**Kick-off: 24-port 10 Gigabit Ethernet line card for our modular router**

Carriers and data centres that run our router are short of 10 Gigabit ports per slot. We need a plug-in line card with 24 of them. It is a premium product: reliability in service comes before piece price, but tooling has to suit the volume.

- **Volume:** 4,000 a year.
- **Ports:** 24 for SFP+ modules to SFF-8432, each with a link lamp seen from the front. A module pulled with 90 N must stay in.
- **Slot:** cards repeat every 43 mm. The rails take runners 3.9 mm high and 369 mm over both edges, and leave 357 mm free between their lips.
- **Backplane:** our connectors end 534 mm behind the chassis front flange. The signal row is 240 mm wide and the power connector 32 mm, with two 5 mm guide pins 340 mm apart. Mating takes up to 445 N over the last 5 mm.
- **Chassis front:** the flange has an M4 thread 191 mm either side of the slot's centre. A lip, 199 mm from the centre and 11.5 mm in front of the flange, is there to pull against.
- **Handling:** one technician swaps the card while the router runs, without touching its neighbours or dropping loose parts. At most 70 N per hand; 100 N per hand must bend nothing permanently. At most 8 kg.
- **Power:** two feeds of -54 V, at most 500 W including modules.
- **Cooling:** the chassis blows 23 l/s across the card from side to side, at up to 40 °C. No fan on the card. No chip case above 105 °C.
- **Shielding:** no gap longer than 6 mm between earthing contacts around the front.

Choice of processes and suppliers is open.

# The design

## What the slot leaves us

Three loads size the structure: 445 N from the backplane, 100 N on each hand grip, and 90 N on a module. The height is the hard limit. Cards repeat every 43 mm, so I make the faceplate 41 mm high. The small bridges that hold its spring contact reach 42.5, and only that contact touches the next card.

The chips and converters I choose give off 8×28 + 4×12 + 15 + 12 + 6×4 + 2×9 = 341 W. With about 80 W for modules, regulators and memory, I plan for 420 W.

## Fitting ports, boards and air into 41 mm

| Choice | Alternative | Why it loses |
|---|---|---|
| Ports in two rows of 12 | One row of 24 | It takes 342 of the faceplate's 368 mm. The 13 mm left at each end must hold the ejector's end block and the board bracket; the block takes 10 and the bracket is 11 wide. |
| Two boards, parts facing each other | One board | The sinks would fit, but memory, regulators, the -54 V side and all fast lanes would share one layout. I judge that the greater risk. |
| | Two boards, both parts up | The 29 mm left above the main board splits into two lanes of 14.5. A processor with its sink needs 24. |
| Steel tray, 1.5 mm | Aluminium, 1.5 mm | Carrying 8 kg alone over 357 mm, steel sags 1.5 mm and aluminium 4.5. The cover below is 4.2 mm away. |
| Levers | Drawing in by the M4 screws | Seven turns each for 5 mm, taken alternately, and they cannot push the card out. |

Two rows of ports with the lamp band between them make a cage 25 mm high. It hangs under the port board, so the boards stand 25 mm apart on hexagon posts. The main board is cut away below the cages.

The tray's edges run in the rails. Eight plastic glides, 3.9 high and 0.5 proud of the edge, keep steel off the rail and have ramps at both ends. A 0.5 mm sheet insulates the tray from the main board, with 2 mm of air left.

## Pulling against 445 N

Each lever has a claw that reaches up to 14.2 mm from its pivot, and the hand pushes at about 72 mm. The signal row sits 36 mm right of centre, so the right claw, 200 mm out, takes up to 236/400 of the mating force. That gives 263 × 14.2 / 72 = 52 N, before friction.

Closing, the claw's front pulls on the chassis lip. Opening through 65°, its back pushes on the flange and moves the card out by 6 mm. The handles lie below the ports, so the left one does not cover any.

With 100 N at the handle's end, the neck where the arm steps down sees 100 × 68 / 88 mm³, about 80 MPa. I allow 130 in zinc. The end block's lugs are tighter, at an estimated 120 MPa.

Each end block is screwed through the faceplate's flanges, and at its foot through the tray as well. Lever force therefore goes into the tray, whose standoffs pass it on to the main board and its connectors. At the rear, an aluminium bar between the boards backs up the signal connectors.

## One air lane for both boards

Air at 23 l/s through 25 × 480 mm moves at about 1.9 m/s; the card has no fan. All fins run across the card, with the air.

The eight large sinks fill the gap to within 1 mm. Each is held by two shoulder screws with springs. The shoulder fixes the spring length at 10 mm, so the force is about 18 N each, whoever fits it. Smaller sinks are bonded. Two foam baffles shut lanes between the large sinks, and two separate the cages' air from that of the chips.

## Holding modules and closing the front

The cages are nickel silver, 0.25 thick, because the port pitch of 14.25 leaves just that between 14 mm ports. One latch plate serves an upper and a lower port. Beside its window the latch has 2.3 × 0.25 mm of metal, so 90 N gives 157 MPa.

Lands at the corners of the faceplate's windows centre each cage within 0.2 mm. Fingers lanced from the cage reach the window edges. One at mid-height of each cage side bridges the lamp band: without it 9.2 mm would lie between fingers, with it 3.4. A finger strip on the top flange stands 2.7 mm high, and the next card presses it down by 0.7. Two short strips at the sides are meant to press on the chassis; where its face lies must be asked before their height is fixed.

## Pieces and processes at 4,000 a year

| Pieces | Material | Process | What it asks of the shape |
|---|---|---|---|
| Tray, faceplate | Galvanised steel 1.5; steel 1.2, nickel-plated | Turret punch, brake | One thickness, inner radius equal to it |
| Cover | Aluminium 1.0 | Laser, one forming die | Shallow tabs and dishes |
| Cage shells, bases, dividers, latch plates | Nickel silver 0.25 | Progressive dies; 48,000 latch plates a year repay them | Flat blanks with simple bends |
| Finger strips | Spring stainless 0.05 | Stamped | Generous bend radii |
| Board brackets | Galvanised steel 1.2 | Stamped | Clinched nut for the thread |
| Levers, end blocks, guide sockets | Zinc, nickel-plated | Die-cast; bores and seats of the first two machined | 1° draft |
| Pivot pins | Stainless steel | Cold-headed, end rolled over | A shoulder takes the setting force |
| Sink springs | Stainless wire 0.8 | Coiled | Bore clear of the 4 mm shoulder |
| Heat sinks | Aluminium | Extruded, sawn; large ones drilled | 1 mm fins at 3 mm pitch, with open lanes for the large ones' screws |
| Stiffener | Aluminium | Sawn, drilled, tapped | Plain bar |
| Glides; light pipes | PC-ABS; clear PC | Moulded | Draft, even walls |
| Insulator, overlay, baffles, pads | PC, foam, silicone | Die-cut | Simple outlines |
| Boards | FR4, 2.4 | Laminated, reflowed | Clear land round the screws |

Bought parts are the chips, converters, connectors, captive screws, posts, spacers, clinch hardware, washers, nuts and screws.

## Building it from the tray up

1. Press standoffs and nuts into the tray, snap on the glides and stick in the insulator.
2. Fit the main board with its connectors, stiffener, sinks and baffles. Lay it in, then add spring screws, guide sockets and posts.
3. Stack the cages, press them into the port board and fit its sinks.
4. Lower the port board on to the stacking connectors' guide posts. Add brackets and cover.
5. Slide the faceplate over the cages and stick on the overlay.
6. Slide in the complete ejectors from the sides, drive the screws and clip on the finger strip.

## Check against the brief

| Target | Verdict |
|---|---|
| 24 SFP+ ports with lamps | Met mechanically; the lamps and all tracks are still to be added to the boards |
| 90 N on a module | Latch estimated at 157 MPa beside its window; the window's front bar and the cage tails' hold in the board are to be tested |
| Slot pitch 43 | Met: 42.5 rigid at the strip's bridges, about 43.7 over the free fingers |
| Rails | Met: 369 over the glides, 3.9 high, boards at most 355.6 wide in the 357 between the lips |
| Connectors 534 behind the flange, guide pins 340 apart | Positions met: 533.8 and 340; signal row 5 × 48 = 240 wide, power connector 32. The 5.2 bores have a keying flat 1.6 from their axis, which a fully round 5 mm pin does not pass: ask whether the pins have a matching flat; if not, the bores must lose theirs |
| M4 threads at 191, lip at 199 | Met: captive screws at 191, claws reach out to 201 |
| Travel 5 mm | Met: 6 |
| 70 N per hand | Not shown yet: 52 on the right, which leaves 18 for friction; that is to be worked out and measured |
| 100 N per hand | Lever met; lugs, at an estimated 120 of 130 MPa, to be tested |
| Live swap, neighbours untouched, no loose parts | Mechanically met: the screws are captive. Inrush control is to be designed, then live power-up tested |
| 8 kg | Estimated at about 7; to be weighed |
| 500 W from two -54 V feeds | Estimated at 420; the joining of the feeds is to be designed, then both tested |
| 105 °C | Estimated at 84 to 90 for the hottest chips; to be tested |
| 6 mm between earth contacts | **Missed** |
| Cost | Not costed |

The shielding miss is at the card ends. Around the cages, contacts are at most 5.6 mm apart. But the lower 19 mm of each card end has no strip and relies on the ear and lugs meeting the flange, with 9 mm between the lugs. At each upper corner, about 8 mm lie between the top strip's last finger and the side strip. Before release, these places must get contacts at most 6 mm apart, clear of the turning claw and its stop. Their shape, and the chassis face they press on, are still to be worked out; the model lacks them. A radiated test then follows. The cage fingers only just reach the window edge as dimensioned, and a cage 0.2 mm off centre leaves 0.7 mm on one side. Their preset must exceed that and be fixed on first samples.

The boards so far are outlines and holes with the main chips, converters and connectors. Planes, tracks, regulators, memory and lamps are not in the model yet. Nor are the -54 V side's inrush control and the joining of its two feeds, which must be designed and then bench-tested. The cooling margin shrinks if the chassis delivers less air: at 18 l/s I expect the hottest case near 98 °C.

design.py (build123d, millimetres) builds the pieces and their assembly, and ends with product, the parts list, where each made piece names the folder of its shop programs. Its other words: bodies: what moves as one, the first standing still; joins: how the copies of a body hold; joints: a tree, each at 0 in the pose drawn; holds_by: the pair that keeps a setting, or hand, or load; stops: copies that meet at the end of a range; order: each copy with the way it comes from, and how far; show: about six seconds of the product at work; stands: false if it is held, hung or bolted down; mounted: what a wall, door or bench holds; hosted: borne by the machine named in part_of; part_of: the larger machine; yearly: how many are made in a year; spec: the ratings, loads, sizes and flows of such a product; tools: tool points with their payload. Part 1 of 2:

FILE: design.py
"""24-port 10 Gigabit Ethernet router line card. x across the card, y from the faceplate to the backplane, z up."""
from math import radians, tan

from build123d import *

UP = (Align.CENTER, Align.CENTER, Align.MIN)
DOWN = (Align.CENTER, Align.CENTER, Align.MAX)
SIDES = (-1, 1)
DRAFT = 1
M3_CLEAR, M2_CLEAR = 3.4, 2.2

# Faceplate
FACE_W, FACE_H, FACE_T, FLANGE = 368, 41, 1.2, 17.5
CHANNEL_PATH = [(FLANGE, FACE_T / 2), (FACE_T / 2, FACE_T / 2), (FACE_T / 2, FACE_H - FACE_T / 2), (FLANGE, FACE_H - FACE_T / 2)]
EAR_NOTCH, LUG_NOTCH, NOTCH_DEPTH, NOTCH_GAP = (181.8, 32.5), (179.1, 19), 6, 0.5  # inner edge and top of the cut-outs for the end blocks
SINK_D, SCREW_Y = 5.1, 14  # countersinks of the flange screws
BLOCK_SCREW_X, FRONT_SCREW = 177, (176.8, 10.2)
TRAY_SCREW_X, FOOT_SCREW_X = (-135, -20, 60, 135), 161
CENTRE_X, CENTRE_SCREW_Z, SLOT_Z, SLOT = -60, 21.2, 8.2, (5.2, 3)
STATUS = (178.4, 27.4)
BRIDGE, BRIDGE_Y = (10, 2, 1.5), 12.8
BRIDGE_X = [73 * i + 6.4 * s for i in range(-2, 3) for s in SIDES]
OVERLAY_T, LABEL_AT, LABEL = 0.25, (-166.5, 21), (10, 27)

# Finger strips. The next card, at a slot pitch of 43, presses the top one down by 0.7
STRIP_T, STRIP_R, STRIP_PITCH, STRIP_SLIT, STRIP_TAB = 0.05, 0.6, 4.75, 0.5, 4.5
STRIP_FINGERS, SIDE_FINGERS = 76, 4
STRIP_ARCH = [(2.2, 0.02), (4.5, 2.2), (6, 2.68), (7.5, 2.2), (9.9, STRIP_T / 2)]
STRIP_SPINE, SIDE_SPINE = (10.2, 15), 12.5  # from the ends of the slits to the rear edge
BARB_PATH, BARB_W, BARB_SLOT = [(17, STRIP_T / 2), (16.8, STRIP_T / 2), (14, 0.6)], 1.5, (2.5, 3.5)  # springs up behind each bridge

# Tray
TRAY_T, TRAY_Z, TRAY_FRONT, TRAY_REAR, TRAY_CORNER = 1.5, FACE_T, 3, 530, 2
TRAY_TOP = TRAY_Z + TRAY_T
LUG_W, LUG_TOP, LUG_RELIEF, LUG_COLLAR = 12, 26, (2, 3), 0.8  # lug for the centre screw
GLIDE_Y, GLIDE_L, GLIDE_W, GLIDE_WALL, GLIDE_SPINE = (45, 207, 368, 514), 26, 10.5, 1.2, 1.5
GLIDE_PROUD, GLIDE_RAMP, GLIDE_NOSE = 0.5, (3, 1.4), 2.4  # the ramp at each end runs on over the spine's nose, to below the tray's faces
GLIDE_X = FACE_W / 2 + GLIDE_PROUD
CATCH_D, CATCH_H, CATCH_IN = 3, 0.5, 7  # half-sheared peg that catches a glide, and its distance from the edge
INSULATOR, INSULATOR_Y = (320, 450, 0.5), 300
STANDOFF_D, STANDOFF_L, CLINCH_D = 5.4, 4, 4.2

# Boards
BOARD_T, POST_L = 2.4, 25
MAIN_Z = TRAY_Z + STANDOFF_L
MAIN_TOP = MAIN_Z + BOARD_T
PORT_Z = MAIN_TOP + POST_L
PORT_TOP = PORT_Z + BOARD_T
MAIN_W, MAIN_FRONT, PORT_BOARD_W, PORT_FRONT, PORT_REAR = 355.6, 20, 347, 10, 512
BOARD_NOTCH = (160, 49, 7)  # inner end, middle and width of the port board's side notch
EDGE_X = 166
BRACKET_POSTS = [(s * EDGE_X, 32) for s in SIDES]
BOARD_POSTS = [(41, 31), (-EDGE_X, 495), (EDGE_X, 495)]

# Cover
COVER_T, COVER_TOP, COVER_W, COVER_REAR, LIP_Y = 1, 40, 346, 511, 520.7
COVER_FRONT = [(-173, 78.5), (-158, 78.5), (-69, 62.5), (-46, 62.5), (47, 66.5), (158, 51), (173, 51)]
COVER_BAY, COVER_BAY_R = (47, 69), 9
COVER_LIPS, LIP_H = [(-158, -60.5), (-7, 159)], 4.5
COVER_GAP = (COVER_LIPS[0][1], -20, 505)
TABS = [(-34.3, 172), (41, 211), (-18.5, 324.5), (-29.5, 421), (57.3, 363),
        (-EDGE_X, 68), (-EDGE_X, 205.5), (-EDGE_X, 296), (-EDGE_X, 380.5), (EDGE_X, 306)]
TAB_WINDOW, TAB_W, TAB_NOSE = (16, 21), 9, 4.5
STRAP, STRAP_W, STRAP_SLOT = (-57.5, 67.5), 10, (23, 2.5)
DISH_DEPTH, DISH_W, DISH_SLOPE = 2.5, 11, 40
DISH_SCREWS = [(EDGE_X, 58.5), (EDGE_X, 200.5), (EDGE_X, 383.5)]
DISH_HOLES, DISH_HOLE_D = [(EDGE_X, 69), (EDGE_X, 139), (EDGE_X, 436)], 4.5
ACCESS_D, REAR_SCREW = 8.7, (72, 499)
POSTS = BRACKET_POSTS + BOARD_POSTS + TABS + [STRAP] + DISH_SCREWS

# Chips and heat sinks; the two screws of each large sink lie under a pair of holes in the cover
UPPER_NPU = [(96, 105.5), (96, 263), (97.5, 424.5), (-99.5, 262), (-105.5, 424.5), (11, 400)]
LOWER_NPU = [(97, 195.5), (97, 350)]
SINK_SCREWS = [(-27, -26), (27, 26)]
SINK_HOLES = [(s * x, y) for x, y in SINK_SCREWS for s in SIDES]  # both diagonals, for either board
PHY_ROWS = (104, 131)  # staggered, out of each other's wake
PHY = [(x, PHY_ROWS[n % 2]) for n, x in enumerate((-140, -112, -84, -36, -8, 20))]
FABRIC = [(x, 480) for x in (-95, -35, 25, 115)]
SWITCH, CPU, BUS = (0, 275), (-105, 170), [(-120, 345), (-65, 345)]
NPU_SIZE, CHIP_SIZE, PHY_SIZE, BUS_SIZE = (35, 35, 3), (27, 27, 2.5), (17, 17, 1.8), (27, 27, 6)
PAD_T, FIN_T, FIN_PITCH = 0.5, 1, 3
LARGE_SINK = dict(length=70, width=66, base=3, height=20.5, fins=15)  # one more fin stands at each edge
MEDIUM_SINK = dict(length=40, width=40, base=2.5, height=18, fins=12)
SMALL_SINK = dict(length=25, width=25, base=2, height=21, fins=7)
SHOULDER_D, SHOULDER_L, SHOULDER_HOLE, WASHER_T = 4, 16, 4.5, 0.5
SPRING_D, SPRING_WIRE, SPRING_FREE = 6.2, 0.8, 14
SINK_Z = NPU_SIZE[2] + PAD_T
SPRING_Z = SINK_Z + LARGE_SINK["base"]
SPRING_L = WASHER_T + SHOULDER_L - SPRING_Z

# Foam baffles (x, y, angle). Two shut the lanes between the last sinks; two part the cages' air from that of the chips
BAFFLE, BAFFLES = (10, 20), [(97, 150.5, 0), (97, 306.5, 0), (46, 67.5, 90), (66, 67.5, 90)]

SIGNAL_STACK, POWER_STACK, SIGNAL_STACK_L, POWER_STACK_L = (0, 158), (0, 345), 58, 40
STACK_W, STACK_GAP, STACK_WIPE, PILOT_D, PILOT_L = 9, 0.4, 4, 3, 10
BACKPLANE_Y, BACKPLANE_D, BACKPLANE_H = 522, 26, 15
SIGNAL_X, SIGNAL_W = [-60 + 48 * i for i in range(5)], 48
POWER_X, POWER_W = -135, 32
STIFFENER = (len(SIGNAL_X) * SIGNAL_W, 6, POST_L)  # bar between the boards, on which the signal connectors bear
STIFFENER_X, STIFFENER_Y = sum(SIGNAL_X) / len(SIGNAL_X), BACKPLANE_Y - (BACKPLANE_D + STIFFENER[1]) / 2
STIFFENER_TAPS, STIFFENER_TAP_L = [72 * (i - 1.5) for i in range(4)], 7
PEG_D, PEG_L = 1.6, 2
GUIDES, GUIDE_BORE, GUIDE_SCREW, GUIDE_PEG_D = [(s * 170, 524) for s in SIDES], 5.2, -15, 3

# SFP+ cages, 2 x 6, to SFF-8432
CAGE_T, PORT_W, PORT_H, BAND, COLUMNS = 0.25, 14, 8.95, 6.6, 6
PITCH = PORT_W + CAGE_T
CAGE_H = 2 * (CAGE_T + PORT_H) + BAND
CAGE_W, CAGE_L, BASE_L, REAR_WALL = COLUMNS * PITCH + CAGE_T, 61, 47, 62
CAGE_X, MOUTH_Y, CAGE_Z, WINDOW_GAP = (CENTRE_X - 51.75, CENTRE_X + 51.75), -1.4, PORT_Z - CAGE_H, 0.5
WINDOW_PLAY, WINDOW_LAND = 0.2, 1.2  # lands at the window's corners centre the cage
COLUMN_X = [PITCH * (i - (COLUMNS - 1) / 2) for i in range(COLUMNS)]
WALL_X = [PITCH * (i - COLUMNS / 2) for i in range(COLUMNS + 1)]
CUT = 0.3  # width of slits and slots in the cage
TAIL_Y, TAIL_W, TAIL_L, TAIL_HOLE, TAIL_EYE = (13, 26, 39, 52), 0.96, 2.2, 0.9, 1.2  # press-fit tails, which an eye lets give
REAR_TAIL_X = [x + 3.5 * s for x in COLUMN_X for s in SIDES]
KEY_Y, KEY_L, KEY_OUT, KEY_SHIFT = (9, 20, 31), 3, 0.75, 2  # the latch plates' keys pass the walls and mesh with the next plate
TAB_Y, TAB_Z, TAB_FOLD = (6, 30, 52), 17, 1.2  # the dividers' tabs are folded over floor, base and rear wall
LEDGE_Y, CORNER_LAP = (6, 20, 32, 44), (5, 1.2)  # the base lies in notches of the side walls, and the rear wall laps round them
FINGER_W, FINGER_TIP, FINGER_CROWN, FINGER_ROOT = 2.4, 1.2, 2.2, 10.4  # earthing fingers: two of a port press on the faceplate, the middle one on the module
FINGER_X = [x + dx for x in COLUMN_X for dx in (-4, 4)]
FINGER_Z = [CAGE_H / 2 + s * (BAND + PORT_H) / 2 + dz for s in SIDES for dz in (-2, 2)] + [CAGE_H / 2]  # the last one bridges the lamp band
VENT_D, VENT_Y, BAND_VENT_Y, BAND_VENT_Z = 2.4, range(14, 45, 6), range(5, 36, 3), 1.45
LEG_L, LEG_Z, LATCH_W, LATCH_ROOT, LATCH_NOTCH = 37, (BAND - CAGE_T) / 2, 5.2, 16, 2
LATCH_PATH = [(LATCH_ROOT + 0.5, LEG_Z), (LATCH_ROOT - 0.3, LEG_Z), (1.8, LEG_Z + 0.3), (0.7, LEG_Z - 0.3)]  # the latch leans into the port, against the module
LATCH_HOLE, LATCH_HOLE_Y = (2.9, 3.2), 3.85  # SFF-8432: the module's post lies 2.5 to 5.1 behind the mouth
ARROW, PIPE_X, PIPE, PIPE_Y, PIPE_BARB = 2.8, 1.9, 2.4, 58.5, 0.45
SOCKET_Y, SPINE_Y, SOCKET_PEG = 38.4, (48.8, 56.5), (5.6, 55)  # SFF-8432 places the connector

# Ejectors; their pieces have the pivot as origin. Closing, the claw's front pulls on a lip of the chassis;
# opening, its back pushes on the flange that the ear sits on. Either way the card moves by 6
PIVOT, PIN_D, PIN_HEAD, PIN_SEAT_D, OPEN = (187, -6), 5, (6.4, 0.8), 6.8, 65
BACK = FACE_T - PIVOT[1]  # the faceplate's back, and the face that meets the chassis
LOWER_LUG, UPPER_LUG, LUG_R = (4.4, 7.2), (16.2, 18.5), 7.4
EAR_AT, EAR_R, EAR_T, SLEEVE_D = (4, 24.5), 7.5, 3.5, 6
BLOCK_IN, BLOCK_WALL, BLOCK_STOP, BLOCK_PAD, BLOCK_L, BLOCK_STOCK = -13, (-6.5, -2), 0.5, 5, 16, 0.6
SIDE_STRIP_Z, TAPE_T = 28.5, 0.05
FOOT_IN = FOOT_SCREW_X - PIVOT[0] - 4  # the foot has two screws, which take the lever's moment
HUB_Z, HANDLE_Z, RAMP_Y = (LOWER_LUG[1], UPPER_LUG[0] - 0.7), (1.4, 5.4), (-8.5, -17, -22)
LEVER = [(-75.5, -17.2, 1.2), (-71, -31.2, 1.2), (-15.5, -37, 1.5), (2.3, -29.8, 1.2), (3.5, -5, 2), (9, -3.5, 2), (14.2, -4.6, 1.2),
         (14.2, 1.8, 2.5), (11, 4.3, 1.5), (7, 2.3, 1), (3, 5.3, 3), (-2, 5.3, 1), (-3.4, 7.3, 0.5), (-5.8, 7.3, 0.5), (-7.3, 3.5, 2),
         (-7.6, -12, 20), (-9, -23.6, 3), (-67, -18.8, 2), (-69.5, -17.6, 2)]  # x, y, corner radius
LEVER_EDGE, LEVER_RECESS = 0.6, [(-65.3, -21.3), (-63, -28.3), (-13, -33.3), (-13.5, -26.3)]
LEVER_CORES = [(5.6, -0.6), (-2, -5.4)]
SCREW_TRAVEL = 5

# Board brackets and status light
BRACKET_W, BRACKET_T, BRACKET_END = 11, 1.2, 37.5
BRACKET_PATH = [(8, FACE_H - FACE_T - BRACKET_T / 2), (22, FACE_H - FACE_T - BRACKET_T / 2), (24.5, PORT_TOP + BRACKET_T / 2), (BRACKET_END, PORT_TOP + BRACKET_T / 2)]
STATUS_D, STATUS_LED, STATUS_PEG = 3, (171.2, 38.5), (167.2, 42)
STATUS_DOWEL, DOWEL_D = (STATUS_LED[0], 23), 2  # a second peg aims the light pipe
STAKE_D, STAKE_HEAD = 2.8, (4.4, 1.4)  # the light pipe's peg, and the head that is staked on it above the board


def strip(path, t, r):
    """Section of a sheet t thick, bent along its middle line with the inner radius r."""
    with BuildSketch() as section:
        with BuildLine():
            FilletPolyline(*path, radius=r + t / 2)
        trace(line_width=t)
    return section.sketch


def rounded(corners):
    """Outline from corners (x, y, radius)."""
    with BuildSketch() as outline:
        Polygon(*[c[:2] for c in corners], align=None)
        for x, y, r in corners:
            if r:
                fillet(outline.vertices().sort_by_distance((x, y, 0))[0], r)
    return outline.sketch


def sink_screws(chips):
    return [(x + dx, y + dy) for x, y in chips for dx, dy in SINK_SCREWS]


def pegs(x, y, width):
    return [(x + s * (width / 2 - 2), y) for s in SIDES]


TRAY_STANDOFFS = POSTS + sink_screws(LOWER_NPU) + [REAR_SCREW] + [(x, y + GUIDE_SCREW) for x, y in GUIDES]
STIFFENER_SCREWS = [(STIFFENER_X + x, STIFFENER_Y) for x in STIFFENER_TAPS]
STACK_PEGS = pegs(*SIGNAL_STACK, SIGNAL_STACK_L) + pegs(*POWER_STACK, POWER_STACK_L)
BACKPLANE_PEGS = [p for x in SIGNAL_X for p in pegs(x, BACKPLANE_Y - 9, SIGNAL_W)] + pegs(POWER_X, BACKPLANE_Y - 9, POWER_W)
CAGE_TAILS = [(x, y) for x in WALL_X for y in TAIL_Y] + [(x, REAR_WALL) for x in REAR_TAIL_X]
TAILS = [(cx + x, MOUTH_Y + y) for cx in CAGE_X for x, y in CAGE_TAILS]
PORT_X = [cx + x for cx in CAGE_X for x in COLUMN_X]
SOCKET_PEGS = [(x + s * SOCKET_PEG[0], MOUTH_Y + SOCKET_PEG[1]) for x in PORT_X for s in SIDES]
MAIN_HOLES = {M3_CLEAR: TRAY_STANDOFFS + STIFFENER_SCREWS, PEG_D: STACK_PEGS + BACKPLANE_PEGS, GUIDE_PEG_D: GUIDES}
PORT_HOLES = {M3_CLEAR: POSTS + sink_screws(UPPER_NPU) + STIFFENER_SCREWS, 6: sink_screws(LOWER_NPU) + [REAR_SCREW], PEG_D: STACK_PEGS + SOCKET_PEGS,
              STATUS_D: [STATUS_PEG], DOWEL_D: [STATUS_DOWEL], TAIL_HOLE: TAILS}
WINDOWS = [(x, CAGE_Z + CAGE_H / 2) for x in CAGE_X]


def window(width):
    """Opening round a cage: room for the fingers along each side, and lands at the corners."""
    with BuildSketch() as opening:
        for dx, dz in ((WINDOW_PLAY, WINDOW_PLAY), (WINDOW_GAP, -WINDOW_LAND), (-WINDOW_LAND, WINDOW_GAP)):
            Rectangle(width + 2 * dx, CAGE_H + 2 * dz)
    return opening.sketch


def front_openings():
    """Openings that the faceplate and its overlay share, in x and z."""
    with BuildSketch() as openings:
        with Locations((CENTRE_X, SLOT_Z)):
            Rectangle(*SLOT)
        with Locations(STATUS):
            Circle(STATUS_D / 2 + 0.2)
        for x, top in (EAR_NOTCH, LUG_NOTCH):
            with Locations([(s * (x + 5), top / 2) for s in SIDES]):
                Rectangle(10, top)
    return openings.sketch


FRONT_SCREWS = [(s * FRONT_SCREW[0], FRONT_SCREW[1]) for s in SIDES] + [(CENTRE_X, CENTRE_SCREW_Z)]
TOP_SCREW_X = [s * x for s in SIDES for x in (EDGE_X, BLOCK_SCREW_X)]
FOOT_SCREWS = [(s * x, SCREW_Y) for s in SIDES for x in (FOOT_SCREW_X, BLOCK_SCREW_X)]
TRAY_SCREWS = [(x, SCREW_Y) for x in TRAY_SCREW_X]


def make_faceplate():
    t, (length, width, rise) = FACE_T, BRIDGE
    with BuildPart() as plate:
        with BuildSketch(Plane.YZ):
            add(strip(CHANNEL_PATH, t, t))
        extrude(amount=FACE_W / 2, both=True)
        with BuildSketch(Plane.XZ):
            add(front_openings())
            with Locations(WINDOWS):
                add(window(CAGE_W))
            with Locations(FRONT_SCREWS):
                Circle(M2_CLEAR / 2)
        extrude(amount=-NOTCH_DEPTH, mode=Mode.SUBTRACT)
        with Locations([(x, SCREW_Y, FACE_H) for x in TOP_SCREW_X]):
            CounterSinkHole(M3_CLEAR / 2, SINK_D / 2, t, 90)
        with Locations([Pos(at) * Rot(X=180) for at in FOOT_SCREWS + TRAY_SCREWS]):
            CounterSinkHole(M3_CLEAR / 2, SINK_D / 2, t, 90)
        with BuildSketch(Plane.XZ.offset(-BRIDGE_Y)):  # bridges, which hold the finger strip
            with Locations([(x, FACE_H) for x in BRIDGE_X]):
                Trapezoid(length, rise, 45, align=(Align.CENTER, Align.MIN))
        extrude(amount=width / 2, both=True)
        with BuildSketch(Plane.XZ.offset(-BRIDGE_Y)):
            with Locations([(x, FACE_H - t) for x in BRIDGE_X]):
                Trapezoid(length - t, rise, 45, align=(Align.CENTER, Align.MIN))
        extrude(amount=width / 2, both=True, mode=Mode.SUBTRACT)
    return plate.part


def make_overlay():
    with BuildPart() as overlay:
        with BuildSketch(Plane.XZ):
            with Locations((0, FACE_H / 2)):
                Rectangle(FACE_W, FACE_H - 4 * FACE_T)
            add(front_openings(), mode=Mode.SUBTRACT)
            with Locations(WINDOWS):
                Rectangle(CAGE_W + 2 * WINDOW_GAP, CAGE_H + 2 * WINDOW_GAP, mode=Mode.SUBTRACT)
            with Locations(FRONT_SCREWS[-1]):
                Circle(2.2, mode=Mode.SUBTRACT)
            with Locations([(s * (FRONT_SCREW[0] + 2), FRONT_SCREW[1]) for s in SIDES]):
                SlotCenterToCenter(4, 4.4, mode=Mode.SUBTRACT)
            with Locations(LABEL_AT):
                RectangleRounded(*LABEL, 2.5, mode=Mode.SUBTRACT)
        extrude(amount=OVERLAY_T)
    return overlay.part


def finger_row(count, rear):
    """Arched fingers on a spine that ends at y = rear."""
    with BuildPart() as fingers:
        add(bent(STRIP_ARCH + [(rear, STRIP_T / 2)], STRIP_T, STRIP_R, count * STRIP_PITCH))
        with GridLocations(STRIP_PITCH, 0, count - 1, 1):
            Box(STRIP_SLIT, 2 * STRIP_SPINE[0], 10, mode=Mode.SUBTRACT)
    return fingers.part


def spine_notches():
    """The top strip's spine leaves the bridges and screws free, and has a tab under each bridge."""
    with BuildSketch() as notches:
        with Locations((0, STRIP_SPINE[1])):
            Rectangle(FACE_W, 5, align=(Align.CENTER, Align.MIN))
        with Locations([(x, BRIDGE_Y - BRIDGE[1] / 2 - 0.1) for x in BRIDGE_X]):
            Rectangle(BRIDGE[0] + 3, 5, align=(Align.CENTER, Align.MIN))
        with Locations([(x, SCREW_Y + 1) for x in TOP_SCREW_X]):
            SlotCenterToCenter(2, SINK_D + 0.2, rotation=90)
        with Locations([(x, FLANGE) for x in BRIDGE_X]):
            Rectangle(STRIP_TAB, 2 * FLANGE, mode=Mode.SUBTRACT)
    return notches.sketch


def make_finger_strip():
    with BuildPart() as fingers:
        add(finger_row(STRIP_FINGERS, FLANGE))
        with BuildSketch():
            add(spine_notches())
            with Locations([(x, BARB_PATH[0][0]) for x in BRIDGE_X]):
                Rectangle(*BARB_SLOT, align=(Align.CENTER, Align.MAX))
        extrude(amount=5, both=True, mode=Mode.SUBTRACT)
        with Locations([(x, 0) for x in BRIDGE_X]):
            add(bent(BARB_PATH, STRIP_T, STRIP_R, BARB_W))
    return fingers.part


def make_side_strip():
    return finger_row(SIDE_FINGERS, SIDE_SPINE)

def tray_plan():
    with BuildSketch() as plan:
        with Locations((0, (TRAY_FRONT + TRAY_REAR) / 2)):
            Rectangle(FACE_W, TRAY_REAR - TRAY_FRONT)
        chamfer(plan.vertices(), TRAY_CORNER)
        with Locations([(s * GLIDE_X, y) for s in SIDES for y in GLIDE_Y]):
            Rectangle(2 * GLIDE_SPINE, GLIDE_L + 0.4, mode=Mode.SUBTRACT)
        with Locations([(CENTRE_X + s * (LUG_W + LUG_RELIEF[0]) / 2, TRAY_FRONT) for s in SIDES]):
            Rectangle(LUG_RELIEF[0], 2 * LUG_RELIEF[1], mode=Mode.SUBTRACT)
        for d, places in ((STANDOFF_D, TRAY_STANDOFFS), (CLINCH_D, TRAY_SCREWS), (M3_CLEAR, FOOT_SCREWS)):
            with Locations(places):
                Circle(d / 2, mode=Mode.SUBTRACT)
    return plan.sketch

CATCHES = [(s * (GLIDE_X - CATCH_IN), y) for s in SIDES for y in GLIDE_Y]
LUG_PATH = [(10, TRAY_Z + TRAY_T / 2), (FACE_T + TRAY_T / 2, TRAY_Z + TRAY_T / 2), (FACE_T + TRAY_T / 2, LUG_TOP)]


def make_tray():
    with BuildPart() as tray:
        with BuildSketch(Plane.XY.offset(TRAY_Z)):
            add(tray_plan())
            with Locations((CENTRE_X, 0)):
                Rectangle(LUG_W, 2 * LUG_PATH[0][0], mode=Mode.SUBTRACT)
        extrude(amount=TRAY_T)
        with BuildSketch(Plane.YZ.offset(CENTRE_X)):
            add(strip(LUG_PATH, TRAY_T, TRAY_T))
        extrude(amount=LUG_W / 2, both=True)
        with Locations(Pos(CENTRE_X, FACE_T + TRAY_T, CENTRE_SCREW_Z) * Rot(X=-90)):
            Cylinder((2 + TRAY_T) / 2, LUG_COLLAR, align=UP)  # drawn collar
        with BuildSketch(Plane.XZ):
            with Locations((CENTRE_X, CENTRE_SCREW_Z)):
                Circle(1)  # M2
            with Locations((CENTRE_X, SLOT_Z)):
                Rectangle(*SLOT)
        extrude(amount=-5, mode=Mode.SUBTRACT)
        for z, mode in ((TRAY_TOP, Mode.ADD), (TRAY_Z, Mode.SUBTRACT)):
            with BuildSketch(Plane.XY.offset(z)):
                with Locations(CATCHES):
                    Circle(CATCH_D / 2)
            extrude(amount=CATCH_H, mode=mode)
    return tray.part


GLIDE_SLOT = [(-GLIDE_W, TRAY_Z - 0.1), (-GLIDE_SPINE, TRAY_Z), (-GLIDE_SPINE, TRAY_TOP), (1.2 - GLIDE_W, TRAY_TOP + 0.08), (-GLIDE_W, TRAY_TOP + 0.6)]


def make_glide():
    """Clip on the tray's edge; its running face lies at x = 0."""
    height, end, (run, rise) = TRAY_T + 2 * GLIDE_WALL, GLIDE_L / 2, GLIDE_RAMP
    half = [(0, end - 2), (-GLIDE_PROUD - 0.1, end), (2.5 - GLIDE_W, end), (-GLIDE_W, end - run)]
    with BuildPart() as glide:
        with BuildSketch(Plane.XY.offset(height / 2)):
            Polygon(*half, *[(x, -y) for x, y in half[::-1]], align=None)
        extrude(amount=height / 2, both=True, taper=DRAFT)
        with BuildSketch(Plane.YZ):  # ramps
            with Locations([(s * end, z) for s in SIDES for z in (0, height)]):
                Polygon((-run, 0), (0, -rise), (run, 0), (0, rise), align=None)
        extrude(amount=-GLIDE_W, mode=Mode.SUBTRACT)
        with Locations([(-GLIDE_SPINE, s * end) for s in SIDES]):
            Box(GLIDE_W, 2 * GLIDE_NOSE, height, align=(Align.MAX, Align.CENTER, Align.MIN), mode=Mode.SUBTRACT)
        with BuildSketch(Plane.XZ):
            Polygon(*GLIDE_SLOT, align=None)
        extrude(amount=GLIDE_L, both=True, mode=Mode.SUBTRACT)
        with Locations((-CATCH_IN, 0, TRAY_TOP)):
            Box(CATCH_D + 0.6, 10, GLIDE_WALL, align=UP, mode=Mode.SUBTRACT)
    return glide.part


def make_insulator():
    with BuildPart() as sheet:
        with BuildSketch():
            with Locations((0, INSULATOR_Y)):
                RectangleRounded(*INSULATOR[:2], 3)
            with Locations([p for p in TRAY_STANDOFFS if abs(p[0]) < EDGE_X and p[1] > STRAP[1]]):
                Circle(4, mode=Mode.SUBTRACT)
        extrude(amount=INSULATOR[2])
    return sheet.part


def main_outline():
    x, left, right, back = MAIN_W / 2, CAGE_X[0] - CAGE_W / 2 - 1.2, CAGE_X[1] + CAGE_W / 2 + 1.2, REAR_WALL + 0.5
    return rounded([(-x, TRAY_REAR, 2), (-x, MAIN_FRONT + 7, 1), (7 - x, MAIN_FRONT, 1), (left, MAIN_FRONT, 1), (left, back, 1), (right, back, 1),
                    (right, MAIN_FRONT, 1), (x - 7, MAIN_FRONT, 1), (x, MAIN_FRONT + 7, 1), (x, TRAY_REAR, 2)])


def port_outline():
    x, (end, y, width) = PORT_BOARD_W / 2, BOARD_NOTCH
    return rounded([(-x, PORT_REAR, 2), (-x, PORT_FRONT, 1), (x, PORT_FRONT, 1), (x, y - width / 2, 1.5), (end, y - width / 2, 3.2),
                    (end, y + width / 2, 3.2), (x, y + width / 2, 1.5), (x, PORT_REAR, 2)])


def make_board(outline, holes):
    with BuildPart() as board:
        with BuildSketch():
            add(outline)
            for d, places in holes.items():
                with Locations(places):
                    Circle(d / 2, mode=Mode.SUBTRACT)
        extrude(amount=BOARD_T)
    return board.part


def make_main_board():
    return make_board(main_outline(), MAIN_HOLES)


def make_port_board():
    return make_board(port_outline(), PORT_HOLES)


COVER_MID, TAB_MID = COVER_TOP - COVER_T / 2, PORT_TOP + COVER_T / 2
TAB_PATH = [(TAB_WINDOW[1] / 2, COVER_MID), (9, COVER_MID), (5, TAB_MID), (-TAB_NOSE, TAB_MID)]
STRAP_PATH = [(-STRAP_SLOT[0] / 2, COVER_MID), (-10.3, COVER_MID), (-4.8, TAB_MID), (4.8, TAB_MID), (10.3, COVER_MID), (STRAP_SLOT[0] / 2, COVER_MID)]
LIP_PATH = [(COVER_REAR, COVER_MID), (LIP_Y - COVER_T / 2, COVER_MID), (LIP_Y - COVER_T / 2, COVER_TOP - LIP_H)]
COVER_SCREWS = TABS + [STRAP] + DISH_SCREWS
ACCESS = sink_screws(UPPER_NPU + LOWER_NPU) + [REAR_SCREW]


def cover_face(upper):
    """Slab under the upper or the lower face of the cover, with the dishes at its right edge."""
    t = COVER_T
    top, grow, root, rim = (COVER_TOP, 0.5, 2 * t, 3 * t) if upper else (COVER_TOP - t, 0.5 + t * tan(radians(DISH_SLOPE / 2)), 3 * t, 2 * t)
    with BuildPart() as slab:
        with Locations((0, 280, top)):
            Box(420, 560, 10, align=DOWN)
        with BuildSketch(Plane.XY.offset(top - DISH_DEPTH)):
            for y, width in [(DISH_HOLES[0][1] - 14, DISH_W + 28)] + [(y, DISH_W) for _, y in DISH_SCREWS[1:] + DISH_HOLES[1:]]:
                with Locations((EDGE_X + 10, y)):
                    RectangleRounded(DISH_W + 20 + 2 * grow, width + 2 * grow, 5 + grow)
        extrude(amount=DISH_DEPTH, taper=DISH_SLOPE - 90, mode=Mode.SUBTRACT)
        for z, r in ((top - DISH_DEPTH, root), (top, rim)):
            fillet([e for e in slab.edges().filter_by_position(Axis.Z, z - 0.01, z + 0.01) if 150 < e.center().X < 205 and 1 < e.center().Y < 559], r)
    return slab.part


def cover_plan():
    x = COVER_W / 2
    with BuildSketch() as plan:
        Polygon(*COVER_FRONT, (x, COVER_REAR), (-x, COVER_REAR), align=None)
        with Locations(COVER_BAY):
            Circle(COVER_BAY_R, mode=Mode.SUBTRACT)
        with Locations(COVER_GAP[::2]):
            Rectangle(COVER_GAP[1] - COVER_GAP[0], 10, align=Align.MIN, mode=Mode.SUBTRACT)
        with Locations(TABS):
            Rectangle(*TAB_WINDOW, mode=Mode.SUBTRACT)
        with Locations((STRAP[0], STRAP[1] + STRAP_W / 2 + STRAP_SLOT[1])):
            Rectangle(STRAP_SLOT[0], 20, align=(Align.CENTER, Align.MAX), mode=Mode.SUBTRACT)
        with Locations(ACCESS):
            Circle(ACCESS_D / 2, mode=Mode.SUBTRACT)
        with Locations(DISH_HOLES):
            Circle(DISH_HOLE_D / 2, mode=Mode.SUBTRACT)
    return plan.sketch


def make_cover():
    t = COVER_T
    with BuildPart() as cover:
        add(cover_face(True))
        add(cover_face(False), mode=Mode.SUBTRACT)
        with BuildSketch(Plane.XY.offset(COVER_TOP)):
            add(cover_plan())
        extrude(amount=-5, mode=Mode.INTERSECT)
        with Locations(TABS):
            add(bent(TAB_PATH, t, t, TAB_W))
        with Locations(Pos(*STRAP) * Rot(Z=90)):
            add(bent(STRAP_PATH, t, t, STRAP_W))
        for x0, x1 in COVER_LIPS:
            with Locations(((x0 + x1) / 2, 0)):
                add(bent(LIP_PATH, t, t, x1 - x0))
        with Locations([(x, y, COVER_TOP) for x, y in COVER_SCREWS]):
            Hole(M3_CLEAR / 2)
    return cover.part


def bent(path, t, r, width):
    """A bent tongue along a path in y and z, centred on x = 0."""
    with BuildPart() as tongue:
        with BuildSketch(Plane.YZ):
            add(strip(path, t, r))
        extrude(amount=width / 2, both=True)
    return tongue.part


def make_board_bracket():
    with BuildPart() as bracket:
        add(bent(BRACKET_PATH, BRACKET_T, BRACKET_T, BRACKET_W))
        chamfer(bracket.edges().filter_by(Axis.Z).group_by(Axis.Y)[-1], 1.5)
        with Locations((0, SCREW_Y, FACE_H)):
            Hole(CLINCH_D / 2)
        with Locations((0, BRACKET_POSTS[0][1], FACE_H)):
            Hole(M3_CLEAR / 2)
    return bracket.part


FINGER_PATH = [(FINGER_ROOT + CUT, 0), (FINGER_ROOT, 0), (FINGER_CROWN, -WINDOW_GAP - 0.02), (FINGER_TIP, 0)]
FINGER_SLOT = (FINGER_W + 2 * CUT, FINGER_ROOT - FINGER_TIP + 2.5 * CUT)
TURNED_OVER = Pos(0, FINGER_TIP + FINGER_ROOT) * Rot(X=180)  # the middle finger has its root at the mouth and its crown in the port
FLOOR_FINGERS = [Pos(X=x) for x in FINGER_X] + [Pos(X=x) * TURNED_OVER for x in COLUMN_X]
SHELL_PATH = [(WALL_X[0], CAGE_H), (WALL_X[0], CAGE_T / 2), (WALL_X[-1], CAGE_T / 2), (WALL_X[-1], CAGE_H)]
REAR_PATH, REAR_W = [(CAGE_L, CAGE_T / 2), (REAR_WALL, CAGE_T / 2), (REAR_WALL, CAGE_H)], CAGE_W - 2
LAP_X = (CAGE_W + CAGE_T) / 2 + 0.05
LAP_PATH = [(-LAP_X, REAR_WALL - CORNER_LAP[0]), (-LAP_X, REAR_WALL), (LAP_X, REAR_WALL), (LAP_X, REAR_WALL - CORNER_LAP[0])]
DIVIDER_L = REAR_WALL - CAGE_T / 2


def add_fingers(part, places):
    """Lances earthing fingers out of a cage wall, toward -z of each place."""
    with BuildPart() as wall:
        add(part)
        with Locations([p * Pos(0, FINGER_ROOT + CUT) for p in places]):
            Box(*FINGER_SLOT, 2 * CAGE_T, align=(Align.CENTER, Align.MAX, Align.CENTER), mode=Mode.SUBTRACT)
        with Locations(places):
            add(bent(FINGER_PATH, CAGE_T, CAGE_T, FINGER_W))
    return wall.part


def wall_holes(band_vents=BAND_VENT_Y):
    """Vents and the slots for the latch plates in an upright wall, in y and z."""
    with BuildSketch() as holes:
        with Locations([(y + s * KEY_SHIFT, CAGE_H / 2 + up * LEG_Z) for y in KEY_Y for s in SIDES for up in SIDES]):
            Rectangle(KEY_L + 0.1, CUT)
        with Locations([(y, CAGE_H / 2 + up * z) for row, z in ((VENT_Y, (BAND + PORT_H) / 2), (band_vents, BAND_VENT_Z)) for y in row for up in SIDES]):
            Circle(VENT_D / 2)
    return holes.sketch


def ledges():
    """Notches in a side wall for the base, in y and z."""
    with BuildSketch() as notches:
        with Locations([(y, CAGE_H) for y in LEDGE_Y]):
            Rectangle(KEY_L + 0.1, 2 * CAGE_T)
    return notches.sketch


def floor_holes():
    """Vents and the slots for the dividers in the shell's floor."""
    with BuildSketch() as holes:
        with Locations([(x, y) for x in WALL_X[1:-1] for y in TAB_Y]):
            Rectangle(CUT, KEY_L + 0.1)
        with Locations([(x + 3 * s, y) for x in COLUMN_X for s in SIDES for y in VENT_Y]):
            Circle(VENT_D / 2)
    return holes.sketch


def rear_slots():
    """Slots for the dividers in the rear wall, in x and z."""
    with BuildSketch() as slots:
        with Locations([(x, TAB_Z) for x in WALL_X[1:-1]]):
            Rectangle(CUT, KEY_L + 0.1)
    return slots.sketch


def tails(places):
    """Press-fit tails along the top of an upright wall."""
    with BuildSketch() as pins:
        with Locations([(at, CAGE_H + TAIL_L) for at in places]):
            Polygon((-TAIL_W / 2, -TAIL_L - CAGE_T), (TAIL_W / 2, -TAIL_L - CAGE_T), (TAIL_W / 2, -0.5), (0.2, 0), (-0.2, 0), (-TAIL_W / 2, -0.5), align=None)
        with Locations([(at, CAGE_H + CUT + TAIL_EYE / 2) for at in places]):
            Rectangle(CUT, TAIL_EYE, mode=Mode.SUBTRACT)
    return pins.sketch


def make_cage_shell():
    rear = Plane.XZ.offset(-REAR_WALL)
    side_vents = BAND_VENT_Y[3:]  # the middle finger takes the place of the first three
    with BuildPart() as shell:
        with BuildSketch(Plane.XZ):
            add(strip(SHELL_PATH, CAGE_T, CAGE_T))
        extrude(amount=-CAGE_L)
        add(bent(REAR_PATH, CAGE_T, CAGE_T, REAR_W))
        with BuildSketch(Plane.XY.offset(CORNER_LAP[1])):
            add(strip(LAP_PATH, CAGE_T, CAGE_T))
        extrude(amount=CAGE_H - CORNER_LAP[1])
        for planes, places in (([Plane.YZ.offset(x) for x in WALL_X[::COLUMNS]], TAIL_Y), ([rear], REAR_TAIL_X)):
            with BuildSketch(*planes):
                add(tails(places))
            extrude(amount=CAGE_T / 2, both=True)
        for plane, holes, reach in ((Plane.YZ, wall_holes(side_vents) + ledges(), CAGE_W), (Plane.XY, floor_holes(), CAGE_T), (rear, rear_slots(), CAGE_T)):
            with BuildSketch(plane):
                add(holes)
            extrude(amount=reach, both=True, mode=Mode.SUBTRACT)
    return add_fingers(shell.part, [Pos(Z=CAGE_T / 2) * p for p in FLOOR_FINGERS] + [Pos(s * WALL_X[-1], 0, z) * Rot(Y=-90 * s) for s in SIDES for z in FINGER_Z])


def base_plan():
    with BuildSketch() as plan:
        Rectangle(CAGE_W - 2 * CAGE_T, BASE_L, align=(Align.CENTER, Align.MIN))
        with Locations([(0, y) for y in LEDGE_Y]):
            Rectangle(CAGE_W, KEY_L)
        for places, length in ((TAIL_Y, TAIL_W), (TAB_Y[:1], KEY_L)):
            with Locations([(x, y) for x in WALL_X[1:-1] for y in places]):
                Rectangle(CUT, length + 0.1, mode=Mode.SUBTRACT)
    return plan.sketch


def make_cage_base():
    with BuildPart() as base:
        with BuildSketch():
            add(base_plan())
        extrude(amount=CAGE_T)
    return add_fingers(base.part, [Pos(Z=CAGE_T / 2) * Rot(Y=180) * p for p in FLOOR_FINGERS])


def divider_plan(proud):
    """A divider whose tabs stand proud of the sheets that they pass."""
    with BuildSketch() as plan:
        with Locations((DIVIDER_L / 2, CAGE_H / 2)):
            Rectangle(DIVIDER_L, CAGE_H - 2 * CAGE_T)
        chamfer(plan.vertices().sort_by_distance((DIVIDER_L, 0, 0))[0], 2 * CAGE_T)
        with Locations([(y, CAGE_T) for y in TAB_Y] + [(TAB_Y[0], CAGE_H - CAGE_T), Pos(DIVIDER_L, TAB_Z) * Rot(Z=90)]):
            Rectangle(KEY_L, 2 * (CAGE_T + proud))
        add(tails(TAIL_Y))
        add(wall_holes(), mode=Mode.SUBTRACT)
    return plan.sketch


def flat_divider(proud):
    with BuildPart() as divider:
        with BuildSketch(Plane.YZ):
            add(divider_plan(proud))
        extrude(amount=CAGE_T / 2, both=True)
    return divider.part


def make_cage_divider():
    x, t = (TAB_FOLD - CAGE_T) / 2, CAGE_T
    with BuildPart() as divider:
        add(flat_divider(0))
        with Locations([(x, y, -t / 2) for y in TAB_Y] + [(x, TAB_Y[0], CAGE_H + t / 2), Pos(x, REAR_WALL + t, TAB_Z) * Rot(X=90)]):
            Box(TAB_FOLD, KEY_L, t)
    return divider.part


BAND_PATH = [(LEG_L, -LEG_Z), (CAGE_T / 2, -LEG_Z), (CAGE_T / 2, LEG_Z), (LEG_L, LEG_Z)]
KEY_NOTCH = (2 * (KEY_OUT - CAGE_T + 0.1), KEY_L + 0.2)


def band_holes():
    """Link arrows and vents between the two rows of ports, in x and z."""
    with BuildSketch() as holes:
        for s in SIDES:
            with Locations((s * PIPE_X, 0)):
                Polygon((-ARROW / 2, s * ARROW / 2), (ARROW / 2, s * ARROW / 2), (0, -s * ARROW / 2), align=None)
        for s in SIDES:
            for up in SIDES:
                Polygon((3.8 * s, 0.4 * up), (5.9 * s, 0.4 * up), (5.9 * s, 1.2 * up), (4.9 * s, 2.2 * up), (3.8 * s, 2.2 * up), align=None)
    return holes.sketch


def make_latch_plate():
    with BuildPart() as plate:
        add(bent(BAND_PATH, CAGE_T, CAGE_T, PORT_W))
        with Locations([(s * PORT_W / 2, y + s * KEY_SHIFT, up * LEG_Z) for s in SIDES for y in KEY_Y for up in SIDES]):
            Box(2 * KEY_OUT, KEY_L, CAGE_T)
        with Locations([(s * PORT_W / 2, y - s * KEY_SHIFT) for s in SIDES for y in KEY_Y]):
            Box(*KEY_NOTCH, BAND, mode=Mode.SUBTRACT)
        with Locations([(0, 0, up * (LATCH_NOTCH + 1)) for up in SIDES]):
            Box(LATCH_W + 2 * CUT, 2 * LATCH_ROOT, 2, mode=Mode.SUBTRACT)
        with Locations(Rot(Y=0), Rot(Y=180)):
            add(bent(LATCH_PATH, CAGE_T, CAGE_T, LATCH_W))
        with Locations((0, LATCH_HOLE_Y)):
            Box(*LATCH_HOLE, 2 * BAND, mode=Mode.SUBTRACT)
        with BuildSketch(Plane.XZ):
            add(band_holes())
        extrude(amount=-CAGE_T, mode=Mode.SUBTRACT)
    return plate.part


def make_link_pipe():
    """Two light pipes; a mirror face turns the light of each lamp toward its arrow."""
    h = PIPE / 2
    with BuildPart() as pipe:
        with BuildSketch(*[Plane.YZ.offset(s * PIPE_X) for s in SIDES]):
            Polygon((CAGE_T, -h), (PIPE_Y - h + 0.4, -h), (PIPE_Y + h, h - 0.4), (PIPE_Y + h, h), (CAGE_T, h), align=None)
        extrude(amount=h, both=True)
        with BuildSketch(Plane.XY.offset(h)):
            with Locations([(s * PIPE_X, PIPE_Y) for s in SIDES]):
                Rectangle(PIPE, PIPE)
        extrude(amount=CAGE_H / 2 - h - 1.5, taper=DRAFT)
        with Locations([(0, y, h) for y in (20, SPINE_Y[1] - 1.5)]):
            Box(2 * PIPE_X, 2, h, align=DOWN)
        with BuildSketch():  # barbs, which spring out in front of the connector
            with Locations([(s * (PIPE_X + h), SOCKET_Y - 0.1) for s in SIDES]):
                Polygon((-PIPE_BARB, 0), (0, -2.5), (PIPE_BARB, 0), align=None)
        extrude(amount=h, both=True)
    return pipe.part

def status_pipe_moulding(proud):
    """Light pipe from its lamp under the port board to the faceplate; z = 0 is its axis, and its peg stands proud of the board."""
    h, (x, y), nose = STATUS_D / 2, STATUS_LED, STATUS[0]
    with BuildPart() as pipe:
        with BuildSketch():
            add(strip([(nose, 2), (nose, 6), (x, 19), (x, y + h)], STATUS_D, 6))
            with Locations((STATUS_PEG[0] + 0.3, STATUS_PEG[1] - 1.5)):
                RectangleRounded(5.4, 7, 1)
        extrude(amount=h, both=True)
        with BuildSketch(Plane.YZ.offset(x)):
            Polygon((y - h + 0.4, -h), (y + h, -h), (y + h, h - 0.4), align=None)  # mirror face
        extrude(amount=h, both=True, mode=Mode.SUBTRACT)
        with Locations(Pos(nose, 2) * Rot(X=90)):
            Cylinder(h, 3.2, align=UP)
        fillet(pipe.edges().sort_by(Axis.Y)[0], 1.2)
        with Locations((*STATUS_PEG, h)):
            Cone(2, 1.9, PORT_Z - STATUS[1] - h, align=UP)
            Cylinder(STAKE_D / 2, PORT_TOP + proud - STATUS[1] - h, align=UP)
        with Locations((*STATUS_DOWEL, h)):
            Cone(DOWEL_D / 2, DOWEL_D / 2 - 0.1, PORT_Z + PEG_L - STATUS[1] - h, align=UP)
    return pipe.part


def make_status_pipe():
    with BuildPart() as pipe:
        add(status_pipe_moulding(0))
        with Locations((*STATUS_PEG, PORT_TOP - STATUS[1])):
            Cylinder(STAKE_HEAD[0] / 2, STAKE_HEAD[1], align=UP)
        fillet(pipe.edges().sort_by(Axis.Z)[-1], 1.2)
    return pipe.part

def end_block_casting():
    low, high = TRAY_TOP - BLOCK_STOCK, FACE_H - FACE_T + BLOCK_STOCK
    (inner, outer), pad, slope = BLOCK_WALL, BLOCK_PAD + BLOCK_STOCK, (BACK + LUG_R) * tan(radians(DRAFT))
    parting = Plane.XZ.offset(-BACK)
    with BuildPart() as lugs:
        with BuildSketch(Plane.YZ):
            for z0, z1 in ((LOWER_LUG[0], LOWER_LUG[1] + BLOCK_STOCK), (UPPER_LUG[0] - BLOCK_STOCK, UPPER_LUG[1])):
                Polygon((-LUG_R, z0 + slope), (BACK, z0), (BACK, z1), (-LUG_R, z1 - slope), align=None)
        extrude(amount=LUG_R, both=True)
        with BuildSketch() as plan:
            Polygon((slope - LUG_R, -LUG_R), (LUG_R - slope, -LUG_R), (LUG_R, BACK), (-LUG_R, BACK), align=None)
            fillet(plan.vertices().group_by(Axis.Y)[0], LUG_R - 0.4)
        extrude(amount=FACE_H, mode=Mode.INTERSECT)
    with BuildPart() as block:
        with BuildSketch(parting):  # the foot and the upper pad, for the screws
            for x, z in ((FOOT_IN, low), (BLOCK_IN, high - pad)):
                with Locations((x, z)):
                    Rectangle(inner + 1 - x, pad, align=Align.MIN)
        extrude(amount=-BLOCK_L, taper=DRAFT)
        with BuildSketch(parting):  # side wall, which carries a finger strip
            with Locations((inner, low)):
                Rectangle(outer - inner, high - low, align=Align.MIN)
        extrude(amount=FACE_T - SIDE_SPINE, taper=DRAFT)
        for x, depth, top in ((BLOCK_IN, 3.5, UPPER_LUG[1]), (outer - 1, 5.5, UPPER_LUG[0])):  # web behind the lugs, and the stop for the open lever
            with BuildSketch(parting):
                with Locations((x, low)):
                    Rectangle(BLOCK_STOP - x, top - low, align=Align.MIN)
            extrude(amount=-depth, taper=DRAFT)
        with BuildSketch(parting):  # ear
            with Locations(EAR_AT):
                Circle(EAR_R)
                Rectangle(EAR_AT[0] + PIVOT[0] - EAR_NOTCH[0] - NOTCH_GAP, 2 * EAR_R, align=(Align.MAX, Align.CENTER))
        extrude(amount=EAR_T, taper=2 * DRAFT)
        add(lugs.part)
    return block.part


BLOCK_TAPS = [(x - PIVOT[0], SCREW_Y - PIVOT[1]) for x in (BLOCK_SCREW_X, FOOT_SCREW_X)]
BLOCK_FRONT_TAP = (FRONT_SCREW[0] - PIVOT[0], FRONT_SCREW[1])
PIN_SEAT = (LOWER_LUG[0] + 0.3, UPPER_LUG[1] - 0.2 - PIN_HEAD[1])
PIN_NECK_D, PIN_BORE, PIN_RIM = 4.2, (3, 0.8), (6.2, 0.5)  # the pin's shoulder stands on the lower lug, and its hollow end is rolled over under it


def make_end_block_right():
    top = FACE_H - FACE_T
    with BuildPart() as block:
        add(end_block_casting())
        with BuildSketch(Plane.YZ):  # milled seats, the room for the faceplate's bend, and the lever's slot
            with Locations((0, top)):
                Rectangle(60, 2, align=(Align.CENTER, Align.MIN))
            with Locations((0, TRAY_TOP)):
                Rectangle(60, 2, align=(Align.CENTER, Align.MAX))
            with Locations((BACK, top)):
                Rectangle(2 * FACE_T, 2 * FACE_T)
            with Locations((BACK, LOWER_LUG[1])):
                Rectangle(20, UPPER_LUG[0] - LOWER_LUG[1], align=(Align.MAX, Align.MIN))
        extrude(amount=40, both=True, mode=Mode.SUBTRACT)
        with Locations((0, 0, PIN_SEAT[1])):
            Cylinder(PIN_SEAT_D / 2, 2, align=UP, mode=Mode.SUBTRACT)
        with Locations((0, 0, PIN_SEAT[0])):
            Cylinder(PIN_SEAT_D / 2, 2, align=DOWN, mode=Mode.SUBTRACT)
        Cylinder(PIN_NECK_D / 2, 2 * FACE_H, mode=Mode.SUBTRACT)
        with Locations((0, 0, LOWER_LUG[1])):
            Cylinder(PIN_D / 2, FACE_H, align=UP, mode=Mode.SUBTRACT)
        with Locations(BLOCK_TAPS):
            Cylinder(1.5, 2 * FACE_H + 2, mode=Mode.SUBTRACT)  # M3 in the foot and the pad
        with BuildSketch(Plane.XZ):
            with Locations(EAR_AT):
                Circle(SLEEVE_D / 2)
            with Locations(BLOCK_FRONT_TAP):
                Circle(1)  # M2
        extrude(amount=-BACK - 4, mode=Mode.SUBTRACT)
    return block.part


def make_end_block_left():
    return mirror(make_end_block_right(), Plane.YZ)


LEVER_UNDERSIDE = [(-45, HANDLE_Z[0]), (RAMP_Y[1], HANDLE_Z[0]), (RAMP_Y[0], HUB_Z[0]), (15, HUB_Z[0])]
LEVER_TOP = [(15, HUB_Z[1], 0), (RAMP_Y[0] + 1, HUB_Z[1], 1), (RAMP_Y[0] - 0.5, HUB_Z[1] - 3.5, 2), (RAMP_Y[2], HANDLE_Z[1], 3), (-45, HANDLE_Z[1], 0)]


def lever_casting():
    with BuildPart() as lever:
        with BuildSketch(Plane.XY.offset(HANDLE_Z[0])):
            add(rounded(LEVER))
        extrude(amount=HUB_Z[1] - HANDLE_Z[0])
        draft(lever.faces().filter_by(Axis.Z, reverse=True), Plane.XY.offset(HANDLE_Z[0]), DRAFT)
        with BuildSketch(Plane.YZ):  # the arm steps down from the hub to the handle
            add(rounded([(*p, 0) for p in LEVER_UNDERSIDE] + LEVER_TOP))
        extrude(amount=90, both=True, mode=Mode.INTERSECT)
        with Locations((-50, -20, HANDLE_Z[1])):
            Box(70, 20, 10, align=UP, mode=Mode.SUBTRACT)
        top = [face for face in lever.faces() if face.normal_at().Z > 0.25]
        fillet([edge for face in top for edge in face.edges() if sum(edge in other.edges() for other in top) == 1], LEVER_EDGE)
        with BuildSketch(Plane.XY.offset(HANDLE_Z[1])):
            add(rounded([(*p, 1.5) for p in LEVER_RECESS]))
        extrude(amount=-0.7, taper=30, mode=Mode.SUBTRACT)
        with Locations((0, 0, HUB_Z[0])):
            Cone(PIN_D / 2 - 0.55, PIN_D / 2 - 0.2, HUB_Z[1] - HUB_Z[0], align=UP, mode=Mode.SUBTRACT)
        with Locations([(*at, HUB_Z[0]) for at in LEVER_CORES]):
            Cone(1.6, 1.3, 6, align=UP, mode=Mode.SUBTRACT)
    return lever.part


def make_lever_right():
    with BuildPart() as lever:
        add(lever_casting())
        Cylinder(PIN_D / 2, 2 * FACE_H, mode=Mode.SUBTRACT)
    return lever.part


def make_lever_left():
    return mirror(make_lever_right(), Plane.YZ)


PIN_R, NECK_R, PIN_L = PIN_D / 2 - 0.05, PIN_NECK_D / 2 - 0.05, PIN_SEAT[1] + 0.1  # the head stands just clear of the upper lug
PIN_PROFILE = [(NECK_R, LOWER_LUG[1]), (PIN_R, LOWER_LUG[1]), (PIN_R, PIN_L), (PIN_HEAD[0] / 2, PIN_L), (PIN_HEAD[0] / 2, PIN_L + PIN_HEAD[1]),
               (0, PIN_L + PIN_HEAD[1]), (0, PIN_SEAT[0] + PIN_BORE[1]), (PIN_BORE[0] / 2, PIN_SEAT[0] + PIN_BORE[1])]


def pin_with(end):
    with BuildPart() as pin:
        with BuildSketch(Plane.XZ):
            Polygon(*PIN_PROFILE, *end, align=None)
        revolve(axis=Axis.Z)
    return pin.part


def make_pivot_pin():
    r, z = PIN_RIM[0] / 2, PIN_SEAT[0]
    return pin_with([(PIN_BORE[0] / 2, z - PIN_RIM[1]), (r, z - PIN_RIM[1]), (r, z), (NECK_R, z)])


def sink_section(width, base, height, fins, **_):
    with BuildSketch() as section:
        Rectangle(width, base, align=(Align.CENTER, Align.MIN))
        for pitch, count in ((FIN_PITCH, fins), (width - FIN_T, 2)):
            with GridLocations(pitch, 0, count, 1):
                Rectangle(FIN_T, height, align=(Align.CENTER, Align.MIN))
    return section.sketch


def make_sink(size, holes=()):
    """Extruded heat sink; its fins run across the card, with the air."""
    with BuildPart() as sink:
        with BuildSketch(Plane.YZ):
            add(sink_section(**size))
        extrude(amount=size["length"] / 2, both=True)
        for at in holes:
            with Locations(at):
                Cylinder(SHOULDER_HOLE / 2, 4 * size["base"], mode=Mode.SUBTRACT)
    return sink.part


def make_large_sink():
    return make_sink(LARGE_SINK, SINK_HOLES)


def make_medium_sink():
    return make_sink(MEDIUM_SINK)


def make_small_sink():
    return make_sink(SMALL_SINK)


def make_thermal_pad():
    with BuildPart() as pad:
        with BuildSketch():
            RectangleRounded(*NPU_SIZE[:2], 2)
        extrude(amount=PAD_T)
    return pad.part


def make_baffle():
    with BuildPart() as baffle:
        with BuildSketch(Plane.YZ):
            RectangleRounded(BAFFLE[1], POST_L, 0.5)
        extrude(amount=BAFFLE[0] / 2, both=True)
    return baffle.part


def make_stiffener():
    with BuildPart() as bar:
        Box(*STIFFENER, align=UP)
        with Locations([(x, 0, z) for x in STIFFENER_TAPS for z in (0, POST_L)]):
            Cylinder(1.5, 2 * STIFFENER_TAP_L, mode=Mode.SUBTRACT)  # M3
    return bar.part


def make_tube(outside, bore, length):
    with BuildPart() as tube:
        with BuildSketch():
            Circle(outside / 2)
            Circle(bore / 2, mode=Mode.SUBTRACT)
        extrude(amount=length)
    return tube.part


def make_sink_spring():
    return make_tube(SPRING_D, SPRING_D - 2 * SPRING_WIRE, SPRING_L)


GUIDE_BODY, GUIDE_FOOT, GUIDE_AXIS, GUIDE_KEY = (11, 20, 11), 4.5, 5.5, 1.6


def guide_bore():
    mouth = GUIDE_BODY[1] / 2
    with BuildPart() as bore:
        with BuildSketch(Plane.XY.offset(GUIDE_AXIS)):
            Polygon((0, 3 - mouth), (GUIDE_BORE / 2, 3 - mouth), (GUIDE_BORE / 2 + 0.3, mouth - 2.5), (4.4, mouth), (0, mouth), align=None)
        revolve(axis=Axis((0, 0, GUIDE_AXIS), (0, 1, 0)))
        with BuildSketch(Plane.YZ):  # a flat, which admits only the pins of a line card's slot
            with Locations((0, GUIDE_AXIS)):
                Polygon((-mouth, -GUIDE_KEY), (-mouth, -5), (mouth, -5), (mouth - 6, -GUIDE_KEY - 0.3), align=None)
        extrude(amount=GUIDE_BORE, both=True, mode=Mode.SUBTRACT)
    return bore.part
